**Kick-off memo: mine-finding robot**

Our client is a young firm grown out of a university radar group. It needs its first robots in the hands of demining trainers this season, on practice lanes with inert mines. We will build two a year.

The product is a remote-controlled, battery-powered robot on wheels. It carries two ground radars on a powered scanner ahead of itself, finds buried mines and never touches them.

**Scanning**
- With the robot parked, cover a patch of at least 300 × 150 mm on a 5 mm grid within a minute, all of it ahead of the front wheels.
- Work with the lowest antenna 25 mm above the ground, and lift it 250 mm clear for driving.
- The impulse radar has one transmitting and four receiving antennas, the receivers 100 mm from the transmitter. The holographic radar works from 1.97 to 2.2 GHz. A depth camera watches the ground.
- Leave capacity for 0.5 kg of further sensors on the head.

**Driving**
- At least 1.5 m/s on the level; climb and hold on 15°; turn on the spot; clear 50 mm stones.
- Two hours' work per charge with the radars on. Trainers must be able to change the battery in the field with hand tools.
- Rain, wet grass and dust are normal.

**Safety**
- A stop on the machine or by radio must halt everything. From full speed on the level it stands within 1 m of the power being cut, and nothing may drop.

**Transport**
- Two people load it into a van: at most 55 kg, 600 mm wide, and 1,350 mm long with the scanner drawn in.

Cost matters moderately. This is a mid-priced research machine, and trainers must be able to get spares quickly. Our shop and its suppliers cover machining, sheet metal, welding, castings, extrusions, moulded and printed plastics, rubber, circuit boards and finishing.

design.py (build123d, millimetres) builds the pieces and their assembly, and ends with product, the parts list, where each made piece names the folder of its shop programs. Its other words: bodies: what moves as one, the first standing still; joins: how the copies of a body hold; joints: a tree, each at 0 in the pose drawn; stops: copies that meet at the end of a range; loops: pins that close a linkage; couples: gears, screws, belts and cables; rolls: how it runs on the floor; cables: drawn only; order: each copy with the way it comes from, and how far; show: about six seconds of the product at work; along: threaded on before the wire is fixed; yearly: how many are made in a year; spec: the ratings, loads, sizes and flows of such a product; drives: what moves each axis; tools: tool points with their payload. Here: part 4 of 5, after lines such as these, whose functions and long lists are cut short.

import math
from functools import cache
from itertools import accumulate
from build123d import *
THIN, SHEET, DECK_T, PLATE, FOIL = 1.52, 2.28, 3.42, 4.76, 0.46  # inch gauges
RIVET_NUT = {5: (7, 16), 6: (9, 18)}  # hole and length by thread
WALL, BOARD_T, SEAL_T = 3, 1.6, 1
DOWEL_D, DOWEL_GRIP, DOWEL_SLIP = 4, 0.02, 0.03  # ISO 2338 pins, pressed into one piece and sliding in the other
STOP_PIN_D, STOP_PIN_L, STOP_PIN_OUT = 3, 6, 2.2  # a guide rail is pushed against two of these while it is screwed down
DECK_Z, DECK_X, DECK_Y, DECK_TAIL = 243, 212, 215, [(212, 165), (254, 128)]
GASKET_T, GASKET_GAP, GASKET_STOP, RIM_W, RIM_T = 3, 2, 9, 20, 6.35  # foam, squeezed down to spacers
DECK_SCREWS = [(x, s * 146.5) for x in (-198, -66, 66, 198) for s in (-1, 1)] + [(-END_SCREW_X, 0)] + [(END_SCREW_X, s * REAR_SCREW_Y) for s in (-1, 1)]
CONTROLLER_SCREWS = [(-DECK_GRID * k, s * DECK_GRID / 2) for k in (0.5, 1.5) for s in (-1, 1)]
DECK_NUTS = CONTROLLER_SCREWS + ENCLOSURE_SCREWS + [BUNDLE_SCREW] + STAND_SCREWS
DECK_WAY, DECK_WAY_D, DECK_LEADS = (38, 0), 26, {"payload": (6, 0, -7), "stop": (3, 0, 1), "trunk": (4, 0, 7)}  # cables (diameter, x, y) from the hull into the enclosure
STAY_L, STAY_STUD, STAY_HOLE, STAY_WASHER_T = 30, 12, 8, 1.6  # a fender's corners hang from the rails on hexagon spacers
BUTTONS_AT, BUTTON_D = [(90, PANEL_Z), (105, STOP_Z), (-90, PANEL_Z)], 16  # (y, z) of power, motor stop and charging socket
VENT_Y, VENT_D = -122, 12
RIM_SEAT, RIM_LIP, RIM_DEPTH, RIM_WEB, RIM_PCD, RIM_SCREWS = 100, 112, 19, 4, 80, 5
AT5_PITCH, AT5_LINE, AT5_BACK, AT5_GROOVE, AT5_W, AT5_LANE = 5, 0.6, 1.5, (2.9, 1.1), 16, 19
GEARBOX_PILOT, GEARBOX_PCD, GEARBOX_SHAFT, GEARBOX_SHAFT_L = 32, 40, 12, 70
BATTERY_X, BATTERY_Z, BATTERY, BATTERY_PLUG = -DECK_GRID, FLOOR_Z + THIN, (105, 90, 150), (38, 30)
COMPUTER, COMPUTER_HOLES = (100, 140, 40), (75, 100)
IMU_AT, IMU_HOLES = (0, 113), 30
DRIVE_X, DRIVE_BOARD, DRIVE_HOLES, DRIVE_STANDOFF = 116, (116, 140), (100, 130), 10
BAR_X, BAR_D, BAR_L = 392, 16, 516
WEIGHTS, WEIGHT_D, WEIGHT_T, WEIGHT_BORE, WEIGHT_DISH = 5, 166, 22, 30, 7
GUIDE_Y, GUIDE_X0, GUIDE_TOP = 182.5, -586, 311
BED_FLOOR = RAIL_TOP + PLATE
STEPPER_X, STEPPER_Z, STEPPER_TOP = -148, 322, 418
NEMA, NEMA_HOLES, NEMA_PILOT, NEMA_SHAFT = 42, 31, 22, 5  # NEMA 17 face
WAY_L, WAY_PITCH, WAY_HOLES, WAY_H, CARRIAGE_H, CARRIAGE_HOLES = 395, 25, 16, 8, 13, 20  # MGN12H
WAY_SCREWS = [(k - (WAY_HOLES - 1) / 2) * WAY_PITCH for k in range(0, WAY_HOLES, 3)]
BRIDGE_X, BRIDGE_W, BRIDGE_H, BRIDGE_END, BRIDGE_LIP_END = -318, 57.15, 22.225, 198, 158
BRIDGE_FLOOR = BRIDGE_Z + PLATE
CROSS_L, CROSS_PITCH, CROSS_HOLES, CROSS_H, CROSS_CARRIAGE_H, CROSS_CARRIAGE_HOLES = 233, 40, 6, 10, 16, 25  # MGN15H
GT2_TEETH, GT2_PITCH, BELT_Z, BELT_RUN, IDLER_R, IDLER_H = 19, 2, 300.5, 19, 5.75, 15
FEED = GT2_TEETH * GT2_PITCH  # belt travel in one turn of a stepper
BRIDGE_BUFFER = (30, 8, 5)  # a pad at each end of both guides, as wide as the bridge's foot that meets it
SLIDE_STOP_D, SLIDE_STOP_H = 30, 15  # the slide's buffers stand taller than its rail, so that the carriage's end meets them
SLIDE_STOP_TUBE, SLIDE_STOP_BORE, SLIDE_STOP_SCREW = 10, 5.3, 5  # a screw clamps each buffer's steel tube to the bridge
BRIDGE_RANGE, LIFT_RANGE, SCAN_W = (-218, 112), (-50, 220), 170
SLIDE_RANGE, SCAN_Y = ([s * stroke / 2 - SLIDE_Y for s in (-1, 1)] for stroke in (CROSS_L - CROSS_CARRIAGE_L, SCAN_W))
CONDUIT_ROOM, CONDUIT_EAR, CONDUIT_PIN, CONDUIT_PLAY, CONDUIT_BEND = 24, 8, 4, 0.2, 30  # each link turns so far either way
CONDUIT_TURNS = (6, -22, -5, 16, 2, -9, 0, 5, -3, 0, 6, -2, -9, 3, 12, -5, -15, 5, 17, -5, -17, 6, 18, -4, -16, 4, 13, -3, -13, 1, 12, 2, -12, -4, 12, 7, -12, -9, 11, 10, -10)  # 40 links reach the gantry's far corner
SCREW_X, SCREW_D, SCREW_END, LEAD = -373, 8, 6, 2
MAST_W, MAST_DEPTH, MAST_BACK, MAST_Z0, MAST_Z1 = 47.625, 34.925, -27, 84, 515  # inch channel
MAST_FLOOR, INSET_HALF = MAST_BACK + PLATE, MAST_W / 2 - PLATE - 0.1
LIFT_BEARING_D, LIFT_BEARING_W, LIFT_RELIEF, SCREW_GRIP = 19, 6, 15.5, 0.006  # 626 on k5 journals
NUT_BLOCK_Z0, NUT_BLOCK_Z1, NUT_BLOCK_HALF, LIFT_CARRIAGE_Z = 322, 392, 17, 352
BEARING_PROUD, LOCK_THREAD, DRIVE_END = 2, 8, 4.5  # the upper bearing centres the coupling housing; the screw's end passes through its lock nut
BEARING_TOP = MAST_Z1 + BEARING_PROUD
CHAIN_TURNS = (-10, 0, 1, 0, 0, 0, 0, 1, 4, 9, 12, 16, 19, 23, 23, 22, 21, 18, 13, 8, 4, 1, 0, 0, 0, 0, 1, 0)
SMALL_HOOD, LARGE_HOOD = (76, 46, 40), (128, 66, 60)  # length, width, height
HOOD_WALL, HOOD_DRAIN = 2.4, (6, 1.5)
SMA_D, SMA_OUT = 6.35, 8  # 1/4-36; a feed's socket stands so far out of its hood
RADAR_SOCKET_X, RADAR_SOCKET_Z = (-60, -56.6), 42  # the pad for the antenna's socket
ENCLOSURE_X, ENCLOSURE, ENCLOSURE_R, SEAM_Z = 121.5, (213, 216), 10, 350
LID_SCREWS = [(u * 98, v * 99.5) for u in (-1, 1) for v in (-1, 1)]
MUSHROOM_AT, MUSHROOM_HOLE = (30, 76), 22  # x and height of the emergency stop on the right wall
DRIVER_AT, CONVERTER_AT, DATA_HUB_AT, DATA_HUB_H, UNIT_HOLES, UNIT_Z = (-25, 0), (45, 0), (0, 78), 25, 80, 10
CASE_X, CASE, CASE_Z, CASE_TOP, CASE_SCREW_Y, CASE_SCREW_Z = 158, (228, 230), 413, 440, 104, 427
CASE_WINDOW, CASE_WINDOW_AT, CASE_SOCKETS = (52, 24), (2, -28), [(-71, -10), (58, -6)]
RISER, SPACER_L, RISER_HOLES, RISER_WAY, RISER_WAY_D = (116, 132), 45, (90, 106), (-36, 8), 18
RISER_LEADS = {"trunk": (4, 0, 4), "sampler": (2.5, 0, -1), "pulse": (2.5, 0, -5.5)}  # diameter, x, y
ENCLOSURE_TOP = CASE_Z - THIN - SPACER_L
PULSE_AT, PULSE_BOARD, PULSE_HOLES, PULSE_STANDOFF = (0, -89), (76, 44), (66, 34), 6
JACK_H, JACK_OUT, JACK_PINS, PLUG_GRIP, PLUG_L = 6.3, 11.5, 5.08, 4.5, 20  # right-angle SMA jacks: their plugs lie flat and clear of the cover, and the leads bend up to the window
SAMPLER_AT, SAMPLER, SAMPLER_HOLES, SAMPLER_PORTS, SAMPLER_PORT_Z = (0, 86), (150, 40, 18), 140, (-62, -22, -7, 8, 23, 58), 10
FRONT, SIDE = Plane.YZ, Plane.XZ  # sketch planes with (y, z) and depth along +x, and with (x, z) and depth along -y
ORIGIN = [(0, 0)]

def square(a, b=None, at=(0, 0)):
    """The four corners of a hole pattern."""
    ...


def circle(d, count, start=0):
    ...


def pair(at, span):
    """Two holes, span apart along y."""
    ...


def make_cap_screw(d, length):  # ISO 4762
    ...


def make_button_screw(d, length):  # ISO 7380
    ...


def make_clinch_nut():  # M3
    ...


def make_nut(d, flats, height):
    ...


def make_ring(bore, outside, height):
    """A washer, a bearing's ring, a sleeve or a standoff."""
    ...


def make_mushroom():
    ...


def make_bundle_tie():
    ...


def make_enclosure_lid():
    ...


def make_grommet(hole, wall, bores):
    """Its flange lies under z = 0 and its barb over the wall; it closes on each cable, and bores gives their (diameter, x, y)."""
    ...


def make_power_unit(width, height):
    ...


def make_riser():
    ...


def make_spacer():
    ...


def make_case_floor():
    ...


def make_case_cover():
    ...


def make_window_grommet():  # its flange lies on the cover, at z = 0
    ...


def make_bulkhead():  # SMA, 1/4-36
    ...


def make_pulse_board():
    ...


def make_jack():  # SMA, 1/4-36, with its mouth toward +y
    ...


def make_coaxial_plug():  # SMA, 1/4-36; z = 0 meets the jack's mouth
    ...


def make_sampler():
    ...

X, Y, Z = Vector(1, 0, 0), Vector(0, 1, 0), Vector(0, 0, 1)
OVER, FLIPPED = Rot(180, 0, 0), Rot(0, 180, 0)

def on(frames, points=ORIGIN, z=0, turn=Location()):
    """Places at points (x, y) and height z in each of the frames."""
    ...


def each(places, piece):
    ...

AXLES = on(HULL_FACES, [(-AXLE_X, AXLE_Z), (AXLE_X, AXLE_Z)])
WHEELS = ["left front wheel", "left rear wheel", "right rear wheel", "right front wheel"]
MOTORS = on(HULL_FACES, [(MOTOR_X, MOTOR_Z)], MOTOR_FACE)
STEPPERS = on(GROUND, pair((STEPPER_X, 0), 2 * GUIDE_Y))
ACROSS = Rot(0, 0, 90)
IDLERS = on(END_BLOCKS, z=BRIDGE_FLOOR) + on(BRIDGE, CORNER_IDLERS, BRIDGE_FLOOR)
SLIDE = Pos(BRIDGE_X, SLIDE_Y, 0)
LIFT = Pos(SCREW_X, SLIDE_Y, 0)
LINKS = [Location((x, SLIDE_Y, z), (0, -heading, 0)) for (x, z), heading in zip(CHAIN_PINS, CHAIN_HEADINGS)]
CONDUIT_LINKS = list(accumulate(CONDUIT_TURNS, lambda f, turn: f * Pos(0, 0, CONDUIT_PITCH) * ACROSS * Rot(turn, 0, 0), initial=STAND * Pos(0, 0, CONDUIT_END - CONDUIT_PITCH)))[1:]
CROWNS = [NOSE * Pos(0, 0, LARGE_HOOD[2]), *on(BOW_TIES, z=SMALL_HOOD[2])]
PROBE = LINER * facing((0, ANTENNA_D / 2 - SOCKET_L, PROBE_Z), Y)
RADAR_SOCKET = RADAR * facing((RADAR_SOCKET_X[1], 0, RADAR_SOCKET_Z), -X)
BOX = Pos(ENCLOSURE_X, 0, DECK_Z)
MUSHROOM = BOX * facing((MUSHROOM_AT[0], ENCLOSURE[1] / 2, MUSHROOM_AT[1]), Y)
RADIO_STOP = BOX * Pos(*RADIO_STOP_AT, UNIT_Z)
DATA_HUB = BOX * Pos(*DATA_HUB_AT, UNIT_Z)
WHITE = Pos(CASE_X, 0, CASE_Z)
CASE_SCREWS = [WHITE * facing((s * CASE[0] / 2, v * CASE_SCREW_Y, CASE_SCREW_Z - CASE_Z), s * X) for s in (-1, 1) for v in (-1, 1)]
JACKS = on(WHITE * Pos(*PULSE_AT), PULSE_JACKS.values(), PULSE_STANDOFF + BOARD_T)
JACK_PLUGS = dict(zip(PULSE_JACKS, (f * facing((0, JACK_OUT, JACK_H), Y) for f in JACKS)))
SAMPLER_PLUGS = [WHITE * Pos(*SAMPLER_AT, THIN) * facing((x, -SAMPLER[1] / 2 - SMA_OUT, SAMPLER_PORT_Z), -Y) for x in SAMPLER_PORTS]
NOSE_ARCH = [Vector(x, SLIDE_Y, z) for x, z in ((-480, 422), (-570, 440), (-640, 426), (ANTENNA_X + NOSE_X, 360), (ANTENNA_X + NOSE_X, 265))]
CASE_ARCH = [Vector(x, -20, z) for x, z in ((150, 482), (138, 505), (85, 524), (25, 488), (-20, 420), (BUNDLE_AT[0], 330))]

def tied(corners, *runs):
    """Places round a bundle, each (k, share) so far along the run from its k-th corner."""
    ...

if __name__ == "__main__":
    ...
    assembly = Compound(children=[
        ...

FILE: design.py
        Pos(*DECK_WAY, DECK_Z + WALL) * FLIPPED * make_grommet(DECK_WAY_D, DECK_T + WALL, DECK_LEADS.values()),  # Deck grommet-1
        BOX * Pos(*DRIVER_AT, UNIT_Z) * make_power_unit(50, 62),  # Lift driver-1
        BOX * Pos(*CONVERTER_AT, UNIT_Z) * make_power_unit(44, 32),  # Converter-1
        DATA_HUB * ACROSS * make_power_unit(40, DATA_HUB_H),  # Data hub-1
        RADIO_STOP * ACROSS * make_power_unit(40, DATA_HUB_H),  # Radio stop-1
        MUSHROOM * make_mushroom(),  # Emergency stop-1
        MUSHROOM * Pos(0, 0, -WALL) * OVER * make_nut(MUSHROOM_HOLE, 27, 5),  # Emergency stop nut-1
        Pos(ENCLOSURE_X, 0, SEAM_Z) * make_enclosure_lid(),  # Enclosure lid-1
        *each(on(BOX, LID_SCREWS, SEAM_Z - DECK_Z + 8), make_cap_screw(4, 16)),  # Lid screw
        Pos(CASE_X, 0, ENCLOSURE_TOP) * make_riser(),  # Riser-1
        *each(on(WHITE, square(*RISER_HOLES), ENCLOSURE_TOP - CASE_Z), make_spacer()),  # Spacer
        *each(on(WHITE, square(*RISER_HOLES), ENCLOSURE_TOP - CASE_Z - 4, OVER) + on(WHITE, square(*RISER_HOLES), THIN), make_button_screw(4, 10)),  # Spacer screw
        WHITE * make_case_floor(),  # Case floor-1
        *each(on(CASE_SCREWS, z=-2 * THIN, turn=OVER), make_clinch_nut()),  # Case nut
        WHITE * Pos(*RISER_WAY, THIN) * FLIPPED * make_grommet(RISER_WAY_D, 2 * THIN, RISER_LEADS.values()),  # Case grommet-1
        WHITE * Pos(*RISER_WAY, ENCLOSURE_TOP - CASE_Z) * FLIPPED * make_grommet(RISER_WAY_D, 4, RISER_LEADS.values()),  # Lid grommet-1
        *each(on(WHITE, square(*PULSE_HOLES, at=PULSE_AT)), make_ring(3, 4.2, PULSE_STANDOFF)),  # Pulse standoff
        WHITE * Pos(*PULSE_AT, PULSE_STANDOFF) * make_pulse_board(),  # Pulse board-1
        *each(JACKS, make_jack()),  # Pulse jack
        WHITE * Pos(*SAMPLER_AT, THIN) * make_sampler(),  # Sampler-1
        *each([*JACK_PLUGS.values(), *SAMPLER_PLUGS], make_coaxial_plug()),  # Coaxial plug
        *each(on(WHITE, [(SAMPLER_AT[0] + s * SAMPLER_HOLES / 2, SAMPLER_AT[1]) for s in (-1, 1)], 0, OVER), make_button_screw(4, 8)),  # Sampler screw
        WHITE * make_case_cover(),  # Case cover-1
        WHITE * Pos(*CASE_WINDOW_AT, CASE_TOP - CASE_Z) * make_window_grommet(),  # Window grommet-1
        *each(CASE_SCREWS, make_button_screw(3, 6)),  # Case screw
        *each(on(WHITE, CASE_SOCKETS, CASE_TOP - CASE_Z - THIN) + [RADAR_SOCKET], make_bulkhead()),  # Coaxial socket
        *each(on(WHITE, CASE_SOCKETS, CASE_TOP - CASE_Z) + on(RADAR_SOCKET, z=RADAR_SOCKET_X[1] - RADAR_SOCKET_X[0]) + CROWNS, make_nut(SMA_D, 9, 2)),  # Socket nut
        *each(tied(NOSE_ARCH, (0, 0.5), (1, 0.55), (3, 0.75)) + tied(CASE_ARCH, (3, 0.25), (3, 0.7)), make_bundle_tie()),  # Bundle tie
    ])


# ==== The product

def copies(name, last, first=1):
    return [f"{name}-{k}" for k in range(first, last + 1)]


def nth(name, k, per=1):
    """The copies that belong to the k-th of several like units."""
    return copies(name, k * per, (k - 1) * per + 1)


def one(*names):
    return [f"{name}-1" for name in names]


def made(material, finish, *names):
    return {name: {"folder": name.lower().replace(" ", "_"), "material": material, "finish": finish} for name in names}


def standard(size, *names, finish="stainless steel"):
    return {name: {"bought": size, "finish": finish} for name in names}


def unit(name, material, finish, grams=None, **more):
    return {"bought": name, "material": material, "finish": finish, **({"grams": grams} if grams else {}), **more}


def thread(d, z0, z1, at=ORIGIN, plane=Plane.XY, male=False, pitch=None):
    pitch = pitch or {3: 0.5, 4: 0.7, 5: 0.8, 6: 1, 8: 1.25}[d]
    return [{"male": male, "d": d, "pitch": pitch, "from": list(plane.from_local_coords((u, v, z0))), "to": list(plane.from_local_coords((u, v, z1)))} for u, v in at]


def spot(frame, x=0, y=0, z=0):
    return list((frame * Pos(x, y, z)).position)


def put(names, way=Z, travel=60, **more):
    return {"put": [names] if isinstance(names, str) else names, "from": list(way), "travel": travel, **more}


def built(name, steps, way=Z, travel=200, path=None):
    """A group that is built aside, and the step that brings it in."""
    return [{"group": name, "steps": steps}, {"put": ["@" + name], "path": [list(p) for p in path]} if path else put("@" + name, way, travel)]


SHEET_AL, BAR_AL, STEEL, BLACK, SILVER = "aluminium 5052-H32", "aluminium 6061-T6", "steel", "black plastic", "#d9dbe0 paint"
GEARMOTOR = "DC gear motor 24 V 250 W, 18:1, with spring-applied brake 0.3 N m 24 V 6 W, quadrature encoder and suppression capacitors"
GANTRY_MOTOR = "stepper motor NEMA 17, 0.5 N m, 1.8 A, with multi-turn absolute encoder and 0.25 N m power-off brake 24 V 3.5 W"
LIFT_STEPPER = "stepper motor NEMA 17, 0.4 N m, 1.8 A, with multi-turn absolute encoder and 0.4 N m power-off brake"
WAY, CROSS_WAY, BALL_SCREW = "linear guide MGN12H, rail 395 and carriage", f"linear guide MGN15H, rail {CROSS_L} and carriage", "ball screw 8 x 2 with nut and wipers, ends machined"
IDLER, CHAIN = "idler pulley 10 x 7 for GT2 belt, with flanged ball bearings", "cable chain 25 x 32, pitch 30, with end brackets and strain relief"
CONDUIT = "round cable chain 34 for bends in two planes, radius 45, 480 long, with a fixed and a swivel end and strain relief"

pieces = {
    **made(SHEET_AL, "black paint", "Hull tub", "Hull side", "Hull rim", "Battery tray", "Skid leg"),
    **made(SHEET_AL, "#3a3d44 paint", "Deck", "Battery hatch"),
    **made(SHEET_AL, "#e0a912 paint", "Fender"),
    **made(SHEET_AL, "aluminium", "Motor plate", "Tension bar", "Riser"),
    **made(SHEET_AL, SILVER, "Guide cover"),
    **made(SHEET_AL, "white paint", "Case floor", "Case cover"),
    **made(BAR_AL, "#17181b anodised aluminium", "Bearing housing", "Wheel hub", "Rim half", "Mast", "Stop sleeve", "Skid bar"),
    **made(BAR_AL, "aluminium", "Left rail", "Right rail", "Motor post", "Bearing plate", "Guide bed", "End block", "Bridge", "Slide plate", "Lift bracket", "Foot block", "Thrust block", "Nut block", "Coupling housing"),
    "Left motor block": {"folder": "motor_block", "material": BAR_AL, "finish": "#2f74c0 anodised aluminium"},
    "Right motor block": {"folder": "motor_block", "material": BAR_AL, "finish": "aluminium"},
    **made("stainless steel 303", "stainless steel", "Axle"),
    **made("stainless steel 304", "stainless steel", "Wheel cap"),
    **made("foam", "black rubber", "Deck gasket", "Hatch gasket"),  # soft closed-cell EPDM, grade 2A1
    **made("PC", "#8ea4d2 plastic", "Side plate"),
    **made("acrylic", "#d6d694 plastic", "Antenna panel"),
    **made("acetal (POM)", "white plastic", "Ballast sleeve"),
    **made("PA12", BLACK, "Belt clamp", "Conduit clip", "Conduit stand", "Conduit cap"),
    **made("PETG", BLACK, "Antenna carrier", "Nose shell", "Enclosure", "Enclosure lid"),
    **made("ASA", BLACK, "Radar box", "Radar lid"),
    **made("ASA", "#3c78b0 plastic", "Waveguide"),
    **made("ASA", "#e4e2a6 plastic", "Transmitter hood", "Receiver hood"),
    **made("copper", "copper", "Waveguide liner", "Back short"),
    **made("brass C260", "brass", "Transmitter leaf", "Receiver leaf"),
    **made("brass C360", "brass", "Feed probe"),
    **made("FR4", "green", "Drive board", "Radar board", "Pulse board"),

    # Every machine screw and plain nut that bears on metal is fitted with medium thread lock or thread sealant; one that bears on plastic or on a board has a nylon patch.
    **standard("ISO7380 M3x6", "Board screw", "Cover screw", "Case screw"),
    **standard("ISO7380 M3x8", "Bridge screw"),
    **standard("ISO7380 M3x20", "Idler screw with thread lock"),
    **standard("ISO7380 M4x8", "Fender screw with thread sealant", "Sampler screw"),
    **standard("ISO7380 M4x10", "Floor screw", "Receiver screw", "Spacer screw"),
    **standard("ISO7380 M4x12", "Mast screw", "Carrier screw"),
    **standard("ISO7380 M4x16", "Neck screw"),
    **standard("ISO7380 M5x12", "Bundle screw", "Stand screw", "Deck screw with thread sealant", "Enclosure screw with nylon patch"),
    **standard("ISO7380 M5x14", "Post screw", "Rim screw with thread lock"),
    **standard("ISO7380 M5x16", "Hatch screw"),
    **standard("ISO7380 M5x20", "Outer post screw"),
    **standard("ISO7380 M6x12", "Stay screw"),
    **standard("ISO7380 M6x16", "Wheel bolt with thread lock", "Skid screw"),
    **standard("ISO4762 M3x8", "Guide screw"),
    **standard("ISO4762 M3x10", "Cross rail screw", "Fitting screw", "Switch screw", "Ball nut screw"),
    **standard("ISO4762 M3x12", "Clip screw"),
    **standard("ISO4762 M3x16", "Clamp screw", "Nut block screw", "Stepper screw"),
    **standard("ISO4762 M3x20", "Bracket screw"),
    **standard("ISO4762 M3x70", "Lift motor screw"),
    **standard("ISO4762 M4x10", "Housing screw with thread sealant"),
    **standard(f"ISO4762 M{SLIDE_STOP_SCREW}x20", "Slide buffer screw"),
    **standard("ISO4762 M4x16", "Lift screw", "Lid screw"),
    **standard("ISO4762 M4x22", "End block screw"),
    **standard("ISO4762 M4x40", "Motor block screw"),
    **standard("ISO4762 M5x12", "Gearbox screw"),
    **standard("ISO4762 M5x45", "Draw screw"),
    **standard("ISO10642 M5x16", "Bed screw", "Tension bar screw"),
    **standard("ISO4026 M3x5", "Gantry set screw with thread lock"),
    **standard("ISO4026 M4x5", "Pulley set screw with thread lock"),
    **standard("ISO4026 M4x5", "Grease plug", finish="blackened steel"),
    **standard(f"ISO2338 {STOP_PIN_D}x{STOP_PIN_L}", "Rail stop pin"),
    **standard(f"ISO2338 {DOWEL_D}x16", "Slide dowel"),
    **standard(f"ISO2338 {DOWEL_D}x24", "Lift dowel"),
    **standard("ISO4017 M6x16", "Rail bolt"),
    **standard("ISO7040 M6", "Lock nut"),
    **standard("ISO4035 M8", "Aerial nut"),
    **standard("CLINCH M3", "Case nut"),
    **standard("ISO7089 M4", "Fender washer"),
    **standard("ISO7089 M6", "Stay washer"),
    **standard("ISO4032 M16", "Bar nut", finish="zinc steel"),
    **standard("ISO7089 M16", "Bar washer", finish="zinc steel"),
    **standard(f"ROD M16x{BAR_L}", "Ballast bar", finish="zinc steel"),
    **standard("TAPPING 2.9x9.5", "Module screw"),
    **standard("TAPPING 2.9x13", "Radar lid screw", "Conduit screw"),
    **standard("TAPPING 2.9x32", "Band screw"),
    **standard("INSERT M4x8", "Insert", finish="brass"),
    **standard(f"STANDOFF M3x{PULSE_STANDOFF}", "Pulse standoff"),
    **standard("BEARING 6002", "Axle bearing outer ring", "Axle bearing inner ring", finish=STEEL),
    **standard("BEARING 6901", "Shaft bearing outer ring", "Shaft bearing inner ring", finish=STEEL),
    **standard("BEARING 626", "Screw bearing outer ring", "Screw bearing inner ring", finish=STEEL),
    **standard("FOOT 8x8", "Buffer", finish="black rubber"),
    **standard("MAGNET 6x3", "Home magnet", finish="nickel"),

    "Power button": unit("latching push button 16 mm, IP65, 24 V 3 A", STEEL, "stainless steel", 18, threads=thread(BUTTON_D, -14, 0, male=True, pitch=1)),
    "Motor stop button": unit("latching stop button 16 mm, normally closed, IP65, 24 V 3 A", STEEL, "red plastic", 18, threads=thread(BUTTON_D, -14, 0, male=True, pitch=1)),
    "Emergency stop": unit("emergency stop button, mushroom head 40, twist to release, normally closed, IP65, 24 V 3 A", "PA6", "red plastic", 45, threads=thread(MUSHROOM_HOLE, -12, 0, male=True, pitch=1)),
    "Emergency stop nut": unit("panel nut M22 x 1", "PA6", BLACK, threads=thread(MUSHROOM_HOLE, 0, 5, pitch=1)),
    "Radio stop": unit("radio emergency stop receiver 24 V 1.5 W with inner aerial; its 3 A contact opens on command or when the link is lost", "ABS", "orange plastic", 90),
    "Charging socket": unit("charging socket 16 mm with cap, IP65, 29 V 5 A", STEEL, "blackened steel", 18, threads=thread(BUTTON_D, -14, 0, male=True, pitch=1)),
    "Vent plug": unit("membrane vent M12 x 1.5 with O-ring, IP67", "PA6", BLACK, threads=thread(VENT_D, -10, 0, male=True, pitch=1.5)),
    "Vent nut": unit("panel nut M12 x 1.5", "PA6", BLACK, threads=thread(VENT_D, 0, 4, pitch=1.5)),
    "Rivet nut": unit("knurled rivet nut M5, closed end, flush head", "stainless steel", "stainless steel", threads=thread(5, 0, 3 - RIVET_NUT[5][1])),
    "Rail rivet nut": unit("knurled rivet nut M6, closed end, flush head", "stainless steel", "stainless steel", threads=thread(6, 0, 3 - RIVET_NUT[6][1])),
    "Drive standoff": unit(f"blind self-clinching standoff M3 x {DRIVE_STANDOFF}", "stainless steel", "stainless steel", threads=thread(3, 0, 3 - DRIVE_STANDOFF)),
    "Fender stay": unit(f"hexagon spacer M6 x {STAY_L}, male and female", "stainless steel", "stainless steel", threads=thread(6, 0, -STAY_STUD, male=True) + thread(6, STAY_L, STAY_L - STAY_STUD)),
    "Gasket spacer": unit("spacer 5.3 x 9 x 2", "stainless steel", "stainless steel"),
    "Sealing washer": unit("bonded seal M4, NBR lip", "stainless steel", "stainless steel"),
    "Post sealing washer": unit("bonded seal M5, NBR lip", "stainless steel", "stainless steel"),
    **{name: unit("thick washer DIN 7349 M5", "stainless steel", "stainless steel") for name in ("Post washer", "Draw washer")},
    "Cover washer": unit("large washer ISO 7094 M5, 5.5 x 18 x 2", "stainless steel", "stainless steel"),  # bedded in flange sealant
    "Bundle clip": unit("rubber-lined P-clip 17", "stainless steel", "black rubber"),
    "Bridge buffer": unit("self-adhesive polyurethane buffer pad {} x {} x {}".format(*BRIDGE_BUFFER), "rubber PU", "black rubber"),
    "Slide buffer": unit(f"rubber buffer {SLIDE_STOP_D} x {SLIDE_STOP_H}, 70 Shore A, on a steel tube {SLIDE_STOP_BORE} x {SLIDE_STOP_TUBE}", "rubber NR", "black rubber"),
    "Button nut": unit("panel nut M16 x 1", "brass", "nickel", threads=thread(BUTTON_D, 0, 3, pitch=1)),
    "Battery": unit("lithium battery pack 25.6 V 10.5 Ah, 270 Wh, 35 A and 60 A for 10 s, with 40 A blade fuse on its lid, protection circuit, fused charging port, thermistor, remote switch and lifting loop", "plastic", "#23408a plastic", 3200),
    "Battery pad": unit("self-adhesive foam block 45 x 80 x 38", "foam EPDM", "black rubber"),
    "Foam tape": unit("double-sided foam tape 19 x 0.8", "foam", "grey plastic"),
    "Computer": unit("fanless computer 24 V 25 W with wireless link", "aluminium", "dark grey paint", 900, threads=thread(4, 0, 8, square(*COMPUTER_HOLES))),
    "Inertial sensor": unit("inertial sensor unit 5 V 0.3 W", "aluminium", "orange paint", 18, threads=thread(4, 0, 8, pair((0, 0), IMU_HOLES))),
    "Axle seal": unit("shaft seal DIN 3760 A 20 x 32 x 7", "rubber NBR", "black rubber"),
    "Bearing spacer": unit("spacer sleeve 15.2 x 19 x 16", STEEL, STEEL),
    "Circlip": unit("circlip DIN 471 15 x 1", "spring steel", "blackened steel", flexible=True),
    "Pulley key": unit("parallel key DIN 6885 A 5 x 5 x 28", STEEL, STEEL),
    "Wheel key": unit("parallel key DIN 6885 A 5 x 5 x 16", STEEL, STEEL),
    "Motor key": unit("parallel key DIN 6885 A 4 x 4 x 28", STEEL, STEEL),
    "Axle pulley": unit("timing pulley AT5 without flanges, 30 teeth, bore 15 with keyway", "aluminium", "aluminium", threads=thread(4, 9.8, 16, [(0, 1.5 * AT5_LANE)], FRONT)),
    "Motor pulley": unit("double timing pulley AT5, 24 teeth, bore 12 with keyway", "aluminium", "aluminium", threads=thread(4, 7.8, 13, [(0, AT5_LANE / 2)], FRONT)),
    "Long wheel belt": unit("timing belt 16 AT5 / 500, high-strength polyurethane with steel cords", "rubber PU", "black rubber"),
    "Short wheel belt": unit("timing belt 16 AT5 / 375, high-strength polyurethane with steel cords", "rubber PU", "black rubber"),
    "Tyre": unit("semi-pneumatic tyre 190 x 45 for a split rim of 100", "rubber NR", "black rubber", 420),
    "Wheel gearmotor": unit(GEARMOTOR, STEEL, "blackened steel", 1700, threads=thread(5, 0, -10, circle(GEARBOX_PCD, 4, 45))),
    "Gearmotor shaft": unit(GEARMOTOR, STEEL, STEEL),
    "Rail plug": unit("ribbed end plug for tube 50.8 x 25.4", "LDPE", BLACK),
    "Ballast plate": unit("cast iron dumbbell plate 2 kg, bore 30", "cast iron", "#1c1e24 paint", 2000),
    "Ballast washer": unit("washer 17 x 40 x 3", STEEL, "zinc steel"),
    "Router": unit("wireless router 12 V 6 W", "ABS", BLACK, 230),
    "Cable tie": unit("cable tie 200 x 4.8", "PA6", BLACK, flexible=True),
    "Bundle tie": unit("cable tie 100 x 2.5", "PA6", "white plastic", flexible=True),
    "Gantry controller": unit("two-axis stepper controller for H gantries, 24 V 6 A, with a separate logic supply, absolute encoder inputs, two brake outputs, two switch inputs and a 5 V position trigger output", "aluminium", "#4a4d55 paint", 450),
    "Aerial": unit("whip aerial 2.4 GHz with M8 stud and O-ring", "ABS", BLACK, 30, threads=thread(8, 0, -12, male=True)),
    "Satellite receiver": unit("satellite receiver 5 V 0.5 W", "PC", "#2a2c31 plastic", 90, threads=thread(4, 0, 8)),
    "Guide rail": unit(WAY, "stainless steel", STEEL),
    "Guide carriage": unit(WAY, "stainless steel", STEEL, 54, threads=thread(3, CARRIAGE_H, CARRIAGE_H - 4, square(CARRIAGE_HOLES))),
    "Cross rail": unit(CROSS_WAY, "stainless steel", STEEL),
    "Cross carriage": unit(CROSS_WAY, "stainless steel", STEEL, 92, threads=thread(3, CROSS_CARRIAGE_H, CROSS_CARRIAGE_H - 4, square(CROSS_CARRIAGE_HOLES))),
    "Gantry stepper": unit(GANTRY_MOTOR, "aluminium", "aluminium", 530, threads=thread(3, 0, 7, square(NEMA_HOLES))),
    "Gantry rotor": unit(GANTRY_MOTOR, STEEL, STEEL, 90),
    "Gantry motor plug": unit(GANTRY_MOTOR, "PA6", BLACK),
    "Lift stepper": unit(LIFT_STEPPER, "aluminium", "aluminium", 380, threads=thread(3, 0, 7, square(NEMA_HOLES))),
    "Lift rotor": unit(LIFT_STEPPER, STEEL, STEEL, 90),
    "Lift motor plug": unit(LIFT_STEPPER, "PA6", BLACK),
    "Gantry pulley": unit("timing pulley GT2, 19 teeth, bore 5", "aluminium", "aluminium", threads=thread(3, 2.5, 8, [(0, 7.5)], FRONT)),
    "Gantry belt end": unit("timing belt GT2, 6 wide, open: one length of 2.4 m with both its ends in the clamp", "rubber CR", "black rubber"),
    "Idler": unit(IDLER, STEEL, STEEL),
    "Idler core": unit(IDLER, STEEL, STEEL),
    "Signal lamp": unit("signal lamp 24 V 1 W, red and green, with adhesive base", "PC", "#ffe9e2 plastic", 35),
    **{name: unit(CONDUIT, "PA6", BLACK) for name in ("Conduit deck end", "Conduit link", "Conduit slide end")},
    "Home switch": unit("reed switch 24 V in a flat case", "ABS", BLACK),
    "Ball screw": unit(BALL_SCREW, STEEL, STEEL, threads=thread(SCREW_END, BEARING_TOP - MAST_Z0, BEARING_TOP - MAST_Z0 + LOCK_THREAD, male=True)),
    "Ball nut": unit(BALL_SCREW, STEEL, STEEL),
    "Stop ring": unit("rubber ring 9 x 14 x 5", "rubber NBR", "black rubber"),
    "Coupling": unit("clamp coupling 19 x 24, bores 4.5 and 5", "aluminium", "aluminium"),
    "Slide chain bracket": unit(CHAIN, "PA6", BLACK),
    "Chain link": unit(CHAIN, "PA6", BLACK),
    "Head chain bracket": unit(CHAIN, "PA6", "light grey plastic"),
    "Depth camera": unit("time-of-flight depth camera, USB 5 V 0.3 W", "PC", BLACK, 8),
    **{f"{name} feed": unit(f"dipole feed with balun and sealed SMA socket, {hood[2] + SMA_OUT} high", "brass", "nickel", threads=thread(SMA_D, hood[2] - HOOD_WALL, hood[2] + SMA_OUT, male=True, pitch=0.706))
       for name, hood in (("Transmitter", LARGE_HOOD), ("Receiver", SMALL_HOOD))},
    "Probe socket": unit("SMA panel socket 50 ohm with a long barrel and solder cup", "brass", "gold"),
    "Oscillator": unit("voltage-controlled oscillator 1.97 to 2.2 GHz with directional coupler, 5 V 0.2 W, SMA", "aluminium", "aluminium", 20),
    "Circulator": unit("three-port circulator 2 GHz, SMA", "aluminium", "aluminium", 25),
    "Demodulator": unit("I/Q demodulator 2 GHz, 5 V 0.6 W, SMA", "aluminium", "aluminium", 20),
    "Grommet": unit("split sealing grommet for a 26 hole, five cables", "rubber EPDM", "black rubber"),
    "Deck grommet": unit("split sealing grommet for a 26 hole, three cables", "rubber EPDM", "black rubber"),
    "Receiver grommet": unit("grommet for a 6.5 hole and a 3 cable", "rubber EPDM", "black rubber"),
    "Radar grommet": unit("split sealing grommet for a 14 hole, three cables", "rubber EPDM", "black rubber"),
    "Case grommet": unit("split sealing grommet for an 18 hole in a wall of 3, three cables", "rubber EPDM", "black rubber"),
    "Lid grommet": unit("split sealing grommet for an 18 hole in a wall of 4, three cables", "rubber EPDM", "black rubber"),
    "Window grommet": unit("split cable entry seal for a hole of 52 x 24, seven cables", "rubber EPDM", "light grey rubber"),
    "Data hub": unit("hub for Ethernet, USB, CAN and serial lines, with fused 12 V outlets, 12 V 3 W", "aluminium", "dark grey paint", 120),
    "Lift driver": unit("closed-loop stepper driver 24 V 3 A with a separate logic supply, absolute encoder input, brake output and limit input", "aluminium", "dark grey paint", 290),
    "Converter": unit("DC-DC converter 24 V to 12 V 60 W", "aluminium", "aluminium", 180),
    "Spacer": unit(f"hexagon spacer M4 x {SPACER_L}", "aluminium", "aluminium", threads=thread(4, 0, 10) + thread(4, SPACER_L, SPACER_L - 10)),
    "Sampler": unit("four-channel sampling unit 6 GHz, 12 V 10 W, SMA", "aluminium", "aluminium", 220, threads=thread(4, 0, 8, [(s * SAMPLER_HOLES / 2, 0) for s in (-1, 1)])
                    + thread(SMA_D, SAMPLER[1] / 2, SAMPLER[1] / 2 + SMA_OUT, [(x, SAMPLER_PORT_Z) for x in SAMPLER_PORTS], SIDE, male=True, pitch=0.706)),
    "Pulse jack": unit("SMA right-angle board jack 50 ohm", "brass", "gold", threads=thread(SMA_D, SMA_OUT - JACK_OUT, -JACK_OUT, [(0, JACK_H)], SIDE, male=True, pitch=0.706)),
    "Coaxial plug": unit("SMA straight cable plug 50 ohm, crimped to its lead", "brass", "gold", threads=thread(SMA_D, -PLUG_GRIP, 0, pitch=0.706)),
    "Coaxial socket": unit("SMA bulkhead socket 50 ohm with O-ring, crimped to its lead", "brass", "nickel", threads=thread(SMA_D, 0, 11, male=True, pitch=0.706)),
    "Socket nut": unit("SMA nut 1/4-36", "brass", "blackened steel", threads=thread(SMA_D, 0, 2, pitch=0.706)),
}

LINK_COUNT, CONDUIT_COUNT = len(CHAIN_TURNS), len(CONDUIT_TURNS)
CONDUIT_COPIES = copies("Conduit link", CONDUIT_COUNT - 1) + one("Conduit slide end")
SIDE_NAMES = ("left", "right")
bodies = {
    "base": ["Hull tub-1"],
    **{wheel: [f"{name}-{k}" for name in ("Axle", "Bearing spacer", "Circlip", "Pulley key", "Wheel key", "Axle pulley", "Pulley set screw with thread lock", "Wheel hub", "Tyre", "Wheel cap", "Wheel bolt with thread lock")]
       + nth("Axle bearing inner ring", k, 2) + nth("Rim half", k, 2) + nth("Rim screw with thread lock", k, RIM_SCREWS) for k, wheel in enumerate(WHEELS, 1)},
    **{f"{side} motor": [f"Gearmotor shaft-{k}", f"Motor key-{k}", f"Motor pulley-{k}", f"Shaft bearing inner ring-{k}", f"Pulley set screw with thread lock-{4 + k}"] for k, side in enumerate(SIDE_NAMES, 1)},
    **{f"{side} gantry rotor": [f"Gantry rotor-{k}", f"Gantry pulley-{k}", f"Gantry set screw with thread lock-{k}"] for k, side in enumerate(SIDE_NAMES, 1)},
    "bridge": one("Bridge", "Cross rail") + copies("Guide carriage", 2) + copies("Bridge screw", 8) + copies("Cross rail screw", CROSS_HOLES) + copies("Slide buffer", 2) + copies("Slide buffer screw", 2)
    + copies("Idler core", 6, 3) + copies("Idler screw with thread lock", 6, 3) + copies("Rail stop pin", 6, 5) + copies("Home magnet", 4, 3),
    **{f"idler {k}": [f"Idler-{k}"] for k in range(1, 7)},
    "slide": one("Cross carriage", "Slide plate", "Belt clamp", "Lift bracket", "Conduit clip", "Conduit cap", "Ball nut", "Stop ring", "Nut block", "Slide chain bracket") + ["Guide carriage-3"]
    + [c for name in ("Clamp screw", "Gantry belt end", "Slide dowel", "Lift dowel", "Clip screw", "Fitting screw", "Ball nut screw", "Conduit screw", "Home switch") for c in copies(name, 2)]
    + [c for name in ("Bracket screw", "Switch screw", "Nut block screw", "Lift screw") for c in copies(name, 4)],
    "head": one("Mast", "Foot block", "Thrust block", "Grease plug", "Stop sleeve", "Coupling housing", "Lift stepper", "Lift motor plug", "Head chain bracket", "Antenna carrier", "Nose shell", "Antenna panel",
                "Transmitter hood", "Transmitter feed", "Depth camera", "Waveguide", "Waveguide liner", "Back short", "Feed probe", "Probe socket", "Radar box", "Oscillator", "Circulator", "Demodulator",
                "Radar board", "Radar lid", "Radar grommet")
    + ["Guide rail-3", "Coaxial socket-3"] + nth("Guide screw", 3, len(WAY_SCREWS)) + copies("Mast screw", 4) + copies("Screw bearing outer ring", 3) + copies("Lift motor screw", 4) + copies("Buffer", 2) + copies("Insert", 8)
    + copies("Carrier screw", 4) + copies("Neck screw", 4) + copies("Receiver hood", 4) + copies("Transmitter leaf", 2) + copies("Receiver leaf", 8) + copies("Band screw", 4) + copies("Module screw", 10) + copies("Radar lid screw", 6)
    + copies("Rail stop pin", 4, 3) + copies("Home magnet", 2) + copies("Receiver feed", 4) + copies("Socket nut", 8, 3) + copies("Bundle tie", 3),
    "lift screw": one("Ball screw", "Lock nut", "Coupling", "Lift rotor") + copies("Screw bearing inner ring", 3),
    **{f"conduit link {k}": [link] for k, link in enumerate(CONDUIT_COPIES, 1)},
    **{f"chain link {k}": [f"Chain link-{k}"] for k in range(1, LINK_COUNT + 1)},
}

RIVET_NUTS = {"Deck-1": copies("Rivet nut", len(DECK_NUTS)),
              **{f"{side} rail-1": copies("Rivet nut", len(DECK_NUTS) + 3 * k, len(DECK_NUTS) + 3 * k - 2) + nth("Rail rivet nut", k, 4) + copies("Rail rivet nut", 8 + 2 * k, 7 + 2 * k) for k, side in enumerate(("Left", "Right"), 1)}}
ANTENNAS = {"Transmitter feed-1": copies("Transmitter leaf", 2), **{f"Receiver feed-{k}": nth("Receiver leaf", k, 2) for k in range(1, 5)}}
joins = [
    *([a, b, "weld"] for a in copies("Hull side", 2) for b in one("Hull tub", "Hull rim")), *([a, "Hull tub-1", "weld"] for a in one("Hull rim", "Battery tray")),  # TIG
    *([f"Bearing housing-{k}", f"Hull side-{(k + 1) // 2}", "glue"] for k in range(1, 5)),  # flange sealant, which parts again; the screws carry the load
    *([nut, seat, "crimp"] for seat, nuts in RIVET_NUTS.items() for nut in nuts),
    *([buffer, seat, "glue"] for buffer, seat in zip(copies("Bridge buffer", 4), one("Left motor block", "Right motor block") + copies("End block", 2))),
    *([pin, seat, "press"] for name, k, seat in (("Rail stop pin", 1, "Guide bed-1"), ("Rail stop pin", 2, "Mast-1"), ("Rail stop pin", 3, "Bridge-1"), ("Slide dowel", 1, "Slide plate-1"), ("Lift dowel", 1, "Nut block-1"))
      for pin in nth(name, k, 2)),
    # Self-clinching: the sheet flows into a groove that isn't drawn
    *([c, sheet, "press"] for name, sheet in (("Drive standoff", "Hull tub-1"), ("Pulse standoff", "Case floor-1"), ("Case nut", "Case floor-1")) for c in copies(name, 4)),
    # The wheel bearings are pressed onto the axle by their inner rings, and slide into the housing with retaining compound
    *([f"Axle bearing {ring} ring-{k}", f"{seat}-{(k + 1) // 2}", how] for ring, seat, how in (("outer", "Bearing housing", "glue"), ("inner", "Axle", "press")) for k in range(1, 9)),
    *([f"Shaft bearing outer ring-{k}", f"Bearing plate-{k}", "press"] for k in (1, 2)),
    *([f"{a}-{k}", f"{b}-{k}", how] for a, b, how in (("Axle seal", "Bearing housing", "press"), ("Circlip", "Axle", "snap")) for k in range(1, 5)),
    *([f"{name}-{k}", f"{side} rail-1", how] for k, side in enumerate(("Left", "Right"), 1) for name, how in (("Rail plug", "press"), ("Foam tape", "glue"))),
    *([f"Side plate-{k}", f"Foam tape-{k}", "glue"] for k in (1, 2)), ["Battery pad-1", "Battery hatch-1", "glue"],
    *([tie, held, "tie"] for tie in copies("Cable tie", 2) for held in one("Left rail", "Router")),
    ["Signal lamp-1", "Gantry stepper-2", "glue"], *([f"Home magnet-{k}", "Mast-1" if k <= 2 else "Bridge-1", "glue"] for k in range(1, 5)),
    ["Stop sleeve-1", "Thrust block-1", "glue"], ["Stop ring-1", "Ball nut-1", "glue"],
    *([ring, "Ball screw-1", "press"] for ring in copies("Screw bearing inner ring", 3)),
    *([shaft, "Coupling-1", "clamp"] for shaft in one("Ball screw", "Lift rotor")),
    *([buffer, "Foot block-1", "glue"] for buffer in copies("Buffer", 2)),
    *([f"Insert-{k}", "Antenna carrier-1" if k <= 8 else "Enclosure-1", "press"] for k in range(1, 13)),  # knurled, and melted in with a hot tip
    *([c, "Nose shell-1", "glue"] for c in one("Antenna panel", "Depth camera")),
    *([c, "Antenna panel-1", "glue"] for c in one("Transmitter hood") + copies("Receiver hood", 4) + copies("Transmitter leaf", 2) + copies("Receiver leaf", 8)),
    *([c, "Waveguide-1", "glue"] for c in one("Waveguide liner", "Back short", "Probe socket")),
    *([leaf, feed, "solder"] for feed, leaves in ANTENNAS.items() for leaf in leaves),
    ["Back short-1", "Waveguide liner-1", "solder"], ["Feed probe-1", "Probe socket-1", "solder"], *([jack, "Pulse board-1", "solder"] for jack in copies("Pulse jack", 3)),
    ["Probe socket-1", "Waveguide liner-1", "glue"],  # silver-filled epoxy, which conducts and needs no heat
    ["Radar grommet-1", "Radar lid-1", "snap"], ["Case grommet-1", "Riser-1", "snap"], ["Lid grommet-1", "Enclosure lid-1", "snap"], ["Window grommet-1", "Case cover-1", "snap"],
    ["Grommet-1", "Enclosure-1", "snap"], ["Deck grommet-1", "Deck-1", "snap"], ["Receiver grommet-1", "Deck-1", "snap"],
]


def hinge(name, on_body, at, axis, **more):
    return {"name": name, "type": "hinge", "on": on_body, "moves": name, "at": list(at), "axis": list(axis), **more}

joints = [
    *(hinge(wheel, "base", spot(f), -Y) for wheel, f in zip(WHEELS, AXLES)),
    *(hinge(f"{side} motor", "base", spot(f), -Y) for side, f in zip(SIDE_NAMES, MOTORS)),
    {"name": "bridge", "type": "slide", "on": "base", "moves": "bridge", "at": [BRIDGE_X, -GUIDE_Y, BED_FLOOR + WAY_H / 2], "axis": list(X), "range": list(BRIDGE_RANGE)},
    # No axis homes in the field: each stepper's absolute encoder is zeroed once on the bench at its switch, and keeps its place through every stop and with the power off.
    # After a stop the head stays where its brakes hold it, until the operator moves it or backs the robot away
    {"name": "slide", "type": "slide", "on": "bridge", "moves": "slide", "at": spot(SLIDE, z=BRIDGE_FLOOR + CROSS_H / 2), "axis": list(Y), "range": SLIDE_RANGE},
    # The nose rises past the rails only ahead of them, or midway between them: elsewhere the lift may rise only while the slide's switch is on its magnet
    {"name": "lift", "type": "slide", "on": "slide", "moves": "head", "at": spot(LIFT, MAST_FLOOR + WAY_H / 2, 0, LIFT_CARRIAGE_Z), "axis": list(Z), "range": list(LIFT_RANGE)},
    *(hinge(f"{side} gantry rotor", "base", spot(f, z=STEPPER_Z), Z) for side, f in zip(SIDE_NAMES, STEPPERS)),
    *(hinge(f"idler {k}", "base" if k <= 2 else "bridge", spot(f, z=BELT_Z - BRIDGE_FLOOR), Z) for k, f in enumerate(IDLERS, 1)),
    *(hinge(f"conduit link {k}", f"conduit link {k - 1}" if k > 1 else "base", spot(f), f.x_axis.direction, limp=True, range=[-CONDUIT_BEND - turn, CONDUIT_BEND - turn])
      for k, (f, turn) in enumerate(zip(CONDUIT_LINKS, CONDUIT_TURNS), 1)),
    hinge("lift screw", "head", spot(LIFT, z=MAST_Z1 - LIFT_BEARING_W), Z),
    *(hinge(f"chain link {k}", f"chain link {k - 1}" if k > 1 else "slide", spot(f), -Y, limp=True, range=[(-2 if k > 1 else -12) - turn, 28 - turn]) for k, (f, turn) in enumerate(zip(LINKS, CHAIN_TURNS), 1)),
]

# The H belt turns the left stepper by -(bridge + slide) and the right one by bridge - slide
couples = [
    *(c for k, (side, driven, other) in enumerate((("left", 2, 1), ("right", 3, 4)), 1) for c in (
        {"follows": f"{side} motor", "drive": WHEELS[driven - 1], "between": [f"Motor pulley-{k}", f"Axle pulley-{driven}"], "belt": f"{'Long' if driven % 2 else 'Short'} wheel belt-{k}"},
        {"follows": WHEELS[other - 1], "drive": f"{side} motor", "between": [f"Axle pulley-{other}", f"Motor pulley-{k}"], "belt": f"{'Long' if other % 2 else 'Short'} wheel belt-{k}"})),
    *({"follows": f"{side} gantry rotor", "drive": joint, "ratio": sense * 360 / FEED, "cable": True}
      for side, joint, sense in (("left", "bridge", -1), ("left", "slide", -1), ("right", "bridge", 1), ("right", "slide", -1))),
    {"follows": "lift screw", "drive": "lift", "ratio": 360 / LEAD, "between": one("Ball screw", "Ball nut"), "unit": True},
]

# The wheel brakes hold 7 N m a side: they stop the robot from full speed in 0.66 m, and hold it on 15 degrees.
# The controller reads both bridges' current and keeps the mean of the two sides to 7 N m, which is 147 N at the ground on any slope. With the head up and back that rears the robot
# with 36 N m, against 42 of its weight on 18 degrees. The peak torque is for turning on the spot, where the sides cancel; past 15 degrees of pitch the inertial sensor lets it drive only downhill.
# The gantry's two brakes hold 83 N on either axis; the bridge and its 6 kg ask 39 N in a full stop on 18 degrees.
drives = [
    *({"joint": f"{side} rear wheel", "by": [f"Wheel gearmotor-{k}", f"Gearmotor shaft-{k}"], "rated": 7, "peak": 16, "speed": 1200, "brake": True} for k, side in enumerate(SIDE_NAMES, 1)),
    {"joint": "bridge", "by": ["Gantry stepper-1", "Gantry rotor-1"], "rated": 55, "peak": 80, "speed": 500, "with": "slide", "brake": True},
    {"joint": "slide", "by": ["Gantry stepper-2", "Gantry rotor-2"], "rated": 55, "peak": 80, "speed": 500, "with": "bridge", "brake": True},
    {"joint": "lift", "by": one("Lift stepper", "Lift rotor"), "rated": 300, "peak": 500, "speed": 40, "brake": True},
]


def axle_steps(k):
    out, key = (-Y, X) if k <= 2 else (Y, -X)
    rings = [[f"Axle bearing {ring} ring-{n}" for ring in ("outer", "inner")] for n in (2 * k - 1, 2 * k)]
    return [
        *built(f"axle {k}", [put(f"Axle-{k}"), put(rings[0], -out, 90), put(f"Bearing spacer-{k}", -out, 90), put(f"Bearing housing-{k}", -out, 90), put(rings[1], -out), put(f"Circlip-{k}", -out),
                             put(f"Axle seal-{k}", out), put([f"Pulley key-{k}", f"Wheel key-{k}"], key, 20)], out, 90),
        put(nth("Housing screw with thread sealant", k, 4), out), put(f"Axle pulley-{k}", -out, 40), put(f"Pulley set screw with thread lock-{k}", key, 12)]


def motor_steps(k):
    """Both belts are looped over the motor's pulley before the bearing plate closes the cage. The cage hangs low on its loose outer screws, so that the belts are slack for the axles."""
    out, key = (-Y, X) if k == 1 else (Y, -X)
    steady = built(f"steady {k}", [put(f"Bearing plate-{k}"), put([f"Shaft bearing {ring} ring-{k}" for ring in ("outer", "inner")], -out)], out, 30)
    cage = [put([f"Wheel gearmotor-{k}", f"Gearmotor shaft-{k}"]), put(f"Motor plate-{k}", out, 80), put(nth("Gearbox screw", k, 4), out), put(f"Motor key-{k}", key, 20), put(f"Motor pulley-{k}", out, 70),
            put(f"Pulley set screw with thread lock-{4 + k}", key, 16), put(nth("Motor post", k, 3), out, 80), put(nth("Post washer", k, 3), -out, 20), put(nth("Post screw", k, 3), -out, 20),
            *({"put": [f"{belt} wheel belt-{k}"], "in_place": "wound"} for belt in ("Short", "Long")), *steady]
    return [*built(f"motor {k}", cage, path=[-out * (RIM_W - 4), Z * 180]), *(put(nth(name, k, 3), out) for name in ("Cover washer", "Post sealing washer", "Outer post screw"))]


def tension_steps(k):
    """The draw screws take 0.5 N m each; then the outer post screws are tightened."""
    inward = Y if k == 1 else -Y
    return [{"put": [f"Tension bar-{k}"], "path": [list(inward * (RIM_W - 4)), list(Z * 40)]}, *(put(nth(name, k, 2)) for name in ("Tension bar screw", "Draw washer", "Draw screw"))]


def wheel_steps(k):
    out = -Y if k <= 2 else Y
    return [
        *built(f"wheel {k}", [put(f"Wheel hub-{k}"), put(f"Rim half-{2 * k - 1}", out), put(f"Tyre-{k}", out), put(f"Rim half-{2 * k}", out), put(nth("Rim screw with thread lock", k, RIM_SCREWS), out)], out, 70),
        put(f"Wheel cap-{k}", out), put(f"Wheel bolt with thread lock-{k}", out)]


def guide_steps(k):
    stepper = [put([f"Gantry stepper-{k}", f"Gantry rotor-{k}", f"Gantry motor plug-{k}"]), put(f"Gantry pulley-{k}", -Z), put(f"Gantry set screw with thread lock-{k}", X, 12),
               put(f"{SIDE_NAMES[k - 1].title()} motor block-1", -Z), put(nth("Stepper screw", k, 4), -Z), put(f"Bridge buffer-{k}", -X)]
    return [
        put(f"Guide bed-{k}"), put(nth("Bed screw", k, 3)), *[put(copies("Rail stop pin", 2))] * (k == 1), put(f"End block-{k}"), put(f"Bridge buffer-{k + 2}", X), put(nth("End block screw", k, 2)),
        *built(f"stepper {k}", stepper, Z, 60), put(nth("Motor block screw", k, 2), -Z),
        put([f"Guide rail-{k}", f"Guide carriage-{k}"]), put(nth("Guide screw", k, len(WAY_SCREWS)), aside={f"Guide carriage-{k}": list(X * 25)})]


def rail_steps(k):
    out, rail = -Y if k == 1 else Y, f"{SIDE_NAMES[k - 1].title()} rail-1"
    return [
        *(put(name, out, 260) for name in (f"Ballast washer-{k}", f"Bar nut-{k}", f"Bar nut-{k + 2}")),
        *built(f"rail {k}", [put(rail), put(RIVET_NUTS[rail][:3]), put(RIVET_NUTS[rail][3:7], -Z), put(RIVET_NUTS[rail][7:], out), put(f"Rail plug-{k}", X)], out, 120), put(f"Bar washer-{k}", out), put(f"Bar nut-{k + 4}", out)]


def idler_steps(last, first):
    return [*(put([f"Idler-{k}", f"Idler core-{k}"]) for k in range(first, last + 1)), put(copies("Idler screw with thread lock", last, first))]


def screw_bearing(k):
    return [f"Screw bearing {ring} ring-{k}" for ring in ("outer", "inner")]


frame_steps = [
    put("Ballast bar-1"), put("Ballast sleeve-1", Y, 330), *(put(plate, -Y, 330) for plate in copies("Ballast plate", WEIGHTS)),
    *rail_steps(1), *rail_steps(2), *built("deck", [put("Deck-1"), put(RIVET_NUTS["Deck-1"])], -Z, 60), put(copies("Rail bolt", 4) + copies("Fender stay", 4), -Z),
    put(one("Aerial", "Satellite receiver", "Enclosure")), put(["Aerial nut-1", "Sealing washer-7", "Receiver grommet-1"], -Z, 20), put("Receiver screw-1", -Z), put(copies("Enclosure screw with nylon patch", 4), Z, 130),
    *guide_steps(1), *guide_steps(2), put("Home switch-3", -Y), put(copies("Switch screw", 6, 5), -Y)]

screw_steps = [
    put(one("Ball screw", "Ball nut")), *built("nut block", [put("Nut block-1"), put(copies("Lift dowel", 2), X)], -Z, 330), put(copies("Ball nut screw", 2), Z, 20), put("Stop ring-1", Z, 160),
    *built("foot", [put("Foot block-1"), put(screw_bearing(1)), put(copies("Buffer", 2))], -Z, 30),
    *built("thrust", [put("Thrust block-1"), put("Stop sleeve-1", -Z), put("Grease plug-1", -Y), put(screw_bearing(2)), put(screw_bearing(3))], Z, 100),
    put("Lock nut-1"), put("Coupling housing-1"), put("Coupling-1"), put(one("Lift stepper", "Lift rotor", "Lift motor plug")), put(copies("Lift motor screw", 4), -Z, 75)]

head_steps = [
    put("Antenna carrier-1"), put(copies("Insert", 4), X), put(copies("Insert", 8, 5), -X), put("Nose shell-1", -X), put("Antenna panel-1", Z, 70), put(copies("Neck screw", 4), -X, 20),
    *(step for feed, leaves in ANTENNAS.items() for step in built(f"antenna {feed}", [put(feed), put(leaves, -Z)], Z, 70)),
    put("Depth camera-1", Z, 70), put(copies("Receiver hood", 4) + ["Transmitter hood-1"], Z, 80), put(copies("Socket nut", 8, 4)),
    *built("waveguide", [put("Waveguide-1"), *built("liner", [put("Waveguide liner-1"), put("Back short-1")], -Z, 220),
                         *built("feed", [put("Probe socket-1"), put("Feed probe-1", -PROBE.z_axis.direction)], PROBE.z_axis.direction, 70)], Z, 220),
    *built("radar box", [put("Radar box-1"), put("Coaxial socket-3", X, 20), put("Socket nut-3", -X)], Z, 60), put(copies("Band screw", 4)),
    put(one("Oscillator", "Circulator", "Demodulator"), Z, 130), put(copies("Module screw", 6), Z, 130), put("Radar board-1", Z, 80), put(copies("Module screw", 10, 7), Z, 80),
    put("Radar lid-1"), put(one("Head chain bracket", "Radar grommet")), put(copies("Radar lid screw", 6))]

lift_steps = [
    put("Mast-1"), put(copies("Rail stop pin", 4, 3), X), put(["Guide rail-3", "Guide carriage-3"], X), put(nth("Guide screw", 3, len(WAY_SCREWS)), X, aside={"Guide carriage-3": list(Z * 15)}), put(copies("Home magnet", 2), Y),
    *built("screw", screw_steps, X, 70), put(copies("Mast screw", 4), -X), put(copies("Nut block screw", 4), X), *built("sensors", head_steps, -X, 60), put(copies("Carrier screw", 4), X)]

case_steps = [
    put("Case floor-1"), put(copies("Pulse standoff", 4), -Z), put(copies("Case nut", 2), X, 10), put(copies("Case nut", 4, 3), -X, 10),
    *built("pulse board", [put("Pulse board-1"), put(copies("Pulse jack", 3))], Z, 60), put("Sampler-1"), put(copies("Board screw", 8, 5)), put(copies("Sampler screw", 2), -Z),
    put(copies("Coaxial plug", 3), Y, 20), put(copies("Coaxial plug", 9, 4), -Y, 20)]

order = [
    put("Hull tub-1"), put("Battery tray-1"), put("Hull side-1", -Y), put("Hull side-2", Y), put("Hull rim-1"),
    put(copies("Drive standoff", 4), -Z, 20), put("Inertial sensor-1", Z, 180),
    put(one("Power button", "Motor stop button", "Charging socket", "Vent plug"), X), put(copies("Button nut", 3) + ["Vent nut-1"], -X, 30),
    *motor_steps(1), *motor_steps(2), *(step for k in range(1, 5) for step in axle_steps(k)), *tension_steps(1), *tension_steps(2),
    {"put": ["Computer-1"], "path": [list(Z * 16), list(X * BATTERY_X), list(Z * 170)]}, put(copies("Sealing washer", 6), -Z, 20), put(copies("Floor screw", 6), -Z, 20),
    {"put": ["Drive board-1"], "path": [list(Z * 20), list(X * 10), list(Z * 160)]}, put(copies("Board screw", 4), Z, 180),
    put("Fender-1", X, 220), put("Fender-2", -X, 220), *(put(nth(name, k, 4), out) for k, out in ((1, -Y), (2, Y)) for name in ("Fender washer", "Fender screw with thread sealant")),
    put("Deck gasket-1"), put(copies("Gasket spacer", len(DECK_SCREWS))), *built("frame", frame_steps), put(copies("Deck screw with thread sealant", len(DECK_SCREWS))), put(copies("Stay washer", 4), -Z, 20), put(copies("Stay screw", 4), -Z, 20),
    put("Skid leg-1", -Y), put("Skid bar-1", -Z), put(nth("Skid screw", 1, 3), -Y), put("Skid leg-2", Y), put(nth("Skid screw", 2, 3), Y),
    *(step for k in range(1, 5) for step in wheel_steps(k)), *(put(f"{name}-{k}", out) for k, out in ((1, -Y), (2, Y)) for name in ("Foam tape", "Side plate")),
    *idler_steps(2, 1), *built("bridge", [put("Bridge-1"), put(copies("Rail stop pin", 6, 5) + ["Home magnet-3"]), put("Home magnet-4", -Z)], Z, 60),
    put(copies("Bridge screw", 8)), *idler_steps(6, 3), put(one("Cross rail", "Cross carriage")),
    put([c for c in copies("Cross rail screw", CROSS_HOLES) if c != "Cross rail screw-4"]), put("Cross rail screw-4", aside={"Cross carriage-1": list(Y * 40)}),
    put(copies("Slide buffer", 2)), put(copies("Slide buffer screw", 2)),
    # The gantry's belt is threaded round the six idlers and both pulleys now; its ends are pressed into the clamp, and the end blocks then draw it taut
    *built("slide plate", [put("Belt clamp-1"), put(copies("Gantry belt end", 2)), *built("dowelled plate", [put("Slide plate-1"), put(copies("Slide dowel", 2))], Z, 20), put(copies("Clamp screw", 2), -Z)]),
    put("Lift bracket-1"), put(copies("Bracket screw", 4), Z, 80),
    put(copies("Guide cover", 2)), put(copies("Cover screw", 3), -Y), put(copies("Cover screw", 6, 4), Y), put("Signal lamp-1"),
    *built("lift", lift_steps, -X, 320), put(copies("Lift screw", 4), X, 30),
    # Later the battery comes out with the bridge run forward, which draws the conduit clear of the hatch
    put("Battery-1", Z, 260), put("Hatch gasket-1"), put(copies("Gasket spacer", len(DECK_SCREWS) + len(CONTROLLER_SCREWS), len(DECK_SCREWS) + 1)),
    *built("hatch", [put("Battery hatch-1"), put("Battery pad-1", -Z)], Z, 45), put("Gantry controller-1", Z, 15), put(copies("Hatch screw", 4), Z, 20),
    put(["Conduit clip-1", *copies("Home switch", 2)], Y, 30), put(copies("Clip screw", 2) + copies("Switch screw", 4), Y, 20), put("Conduit stand-1"), put(copies("Stand screw", 2)),
    put(one("Conduit slide end", "Conduit deck end"), X, 30), put(copies("Conduit cap", 2), X, 25), put(copies("Conduit screw", 4), X, 20),
    put("Slide chain bracket-1", Z, 30), put(copies("Fitting screw", 2), Z, 30),
    *({"put": [link], "in_place": "opened"} for link in copies("Chain link", LINK_COUNT) + CONDUIT_COPIES[:-1]),  # they are sprung over each other's pins
    put(copies("Insert", 12, 9)), put("Grommet-1", -X, 20), put("Deck grommet-1", Z, 120), put(one("Lift driver", "Converter", "Data hub", "Radio stop"), Z, 120), put(copies("Module screw", 18, 11), Z, 120),
    put("Emergency stop-1", Y, 45), put("Emergency stop nut-1", -Y, 40),
    *built("lid", [put("Enclosure lid-1"), put(copies("Spacer", 4) + ["Lid grommet-1"]), put(copies("Spacer screw", 4), -Z)]), put(copies("Lid screw", 4)), put("Riser-1"),
    *built("case floor", case_steps), put(copies("Spacer screw", 8, 5)), put("Case grommet-1"),
    *built("case cover", [put("Case cover-1"), put(copies("Coaxial socket", 2), -Z), put(copies("Socket nut", 2) + ["Window grommet-1"])]), put(copies("Case screw", 2), -X, 20), put(copies("Case screw", 4, 3), X, 20),
    put("Router-1"), {"put": copies("Cable tie", 2) + copies("Bundle tie", 5), "in_place": "tied"}, put("Bundle clip-1"), put("Bundle screw-1"),
]


# ==== Cables

def way(r, *corners):
    """Points and directions along straight runs with bends of radius r. A name says which body carries the corners after it."""
    body, at = "base", []
    for corner in corners:
        if isinstance(corner, str):
            body = corner
        else:
            at.append((body, Vector(corner)))
    runs = [b - a for (_, a), (_, b) in zip(at, at[1:])]
    points = [(*at[0], runs[0].normalized())]
    for k, ((body, corner), before, after) in enumerate(zip(at[1:], runs, runs[1:])):
        back = min(r * math.tan(math.radians(before.get_angle(after)) / 2), before.length / (2 if k else 1), after.length / (2 if k < len(runs) - 2 else 1))
        points += [(body, corner + run.normalized() * s * back, run.normalized()) for s, run in ((-1, before), (1, after))]
    return [*points, (*at[-1], runs[-1].normalized())]


def cable(d, finish, *ways):
    points = [point for part in ways for point in part]
    kept = [points[0], *(b for a, b in zip(points, points[1:]) if (b[1] - a[1]).length > 0.5)]
    return {"d": d, "finish": finish, "through": [[body, list(at), list(heading)] for body, at, heading in kept]}


def lead(d, finish, *corners):
    return cable(d, finish, way(3.3 * d, *corners))


def strand(bundle, angle, radius=4.6):
    """One cable's way beside the middle of a bundle, which doesn't twist."""
    side, last, points = Y, Z, []
    for body, at, heading in bundle:
        side, last = side - (last + heading) * side.dot(heading) / (1 + last.dot(heading)), heading
        points.append((body, at + side.rotate(Axis((0, 0, 0), heading), angle) * radius, heading))
    return points


def onward(points, length, r, *corners):
    """Carries a way on straight for a length, and from there through further corners."""
    body, at, heading = points[-1]
    return points + way(r, body, at, at + heading * length, *corners)[1:]


def reverse(points):
    return [(body, at, -heading) for body, at, heading in reversed(points)]


def into(at, z):
    """The last two corners of a lead that comes down from height z into a plug."""
    return (*list(at)[:2], z), at
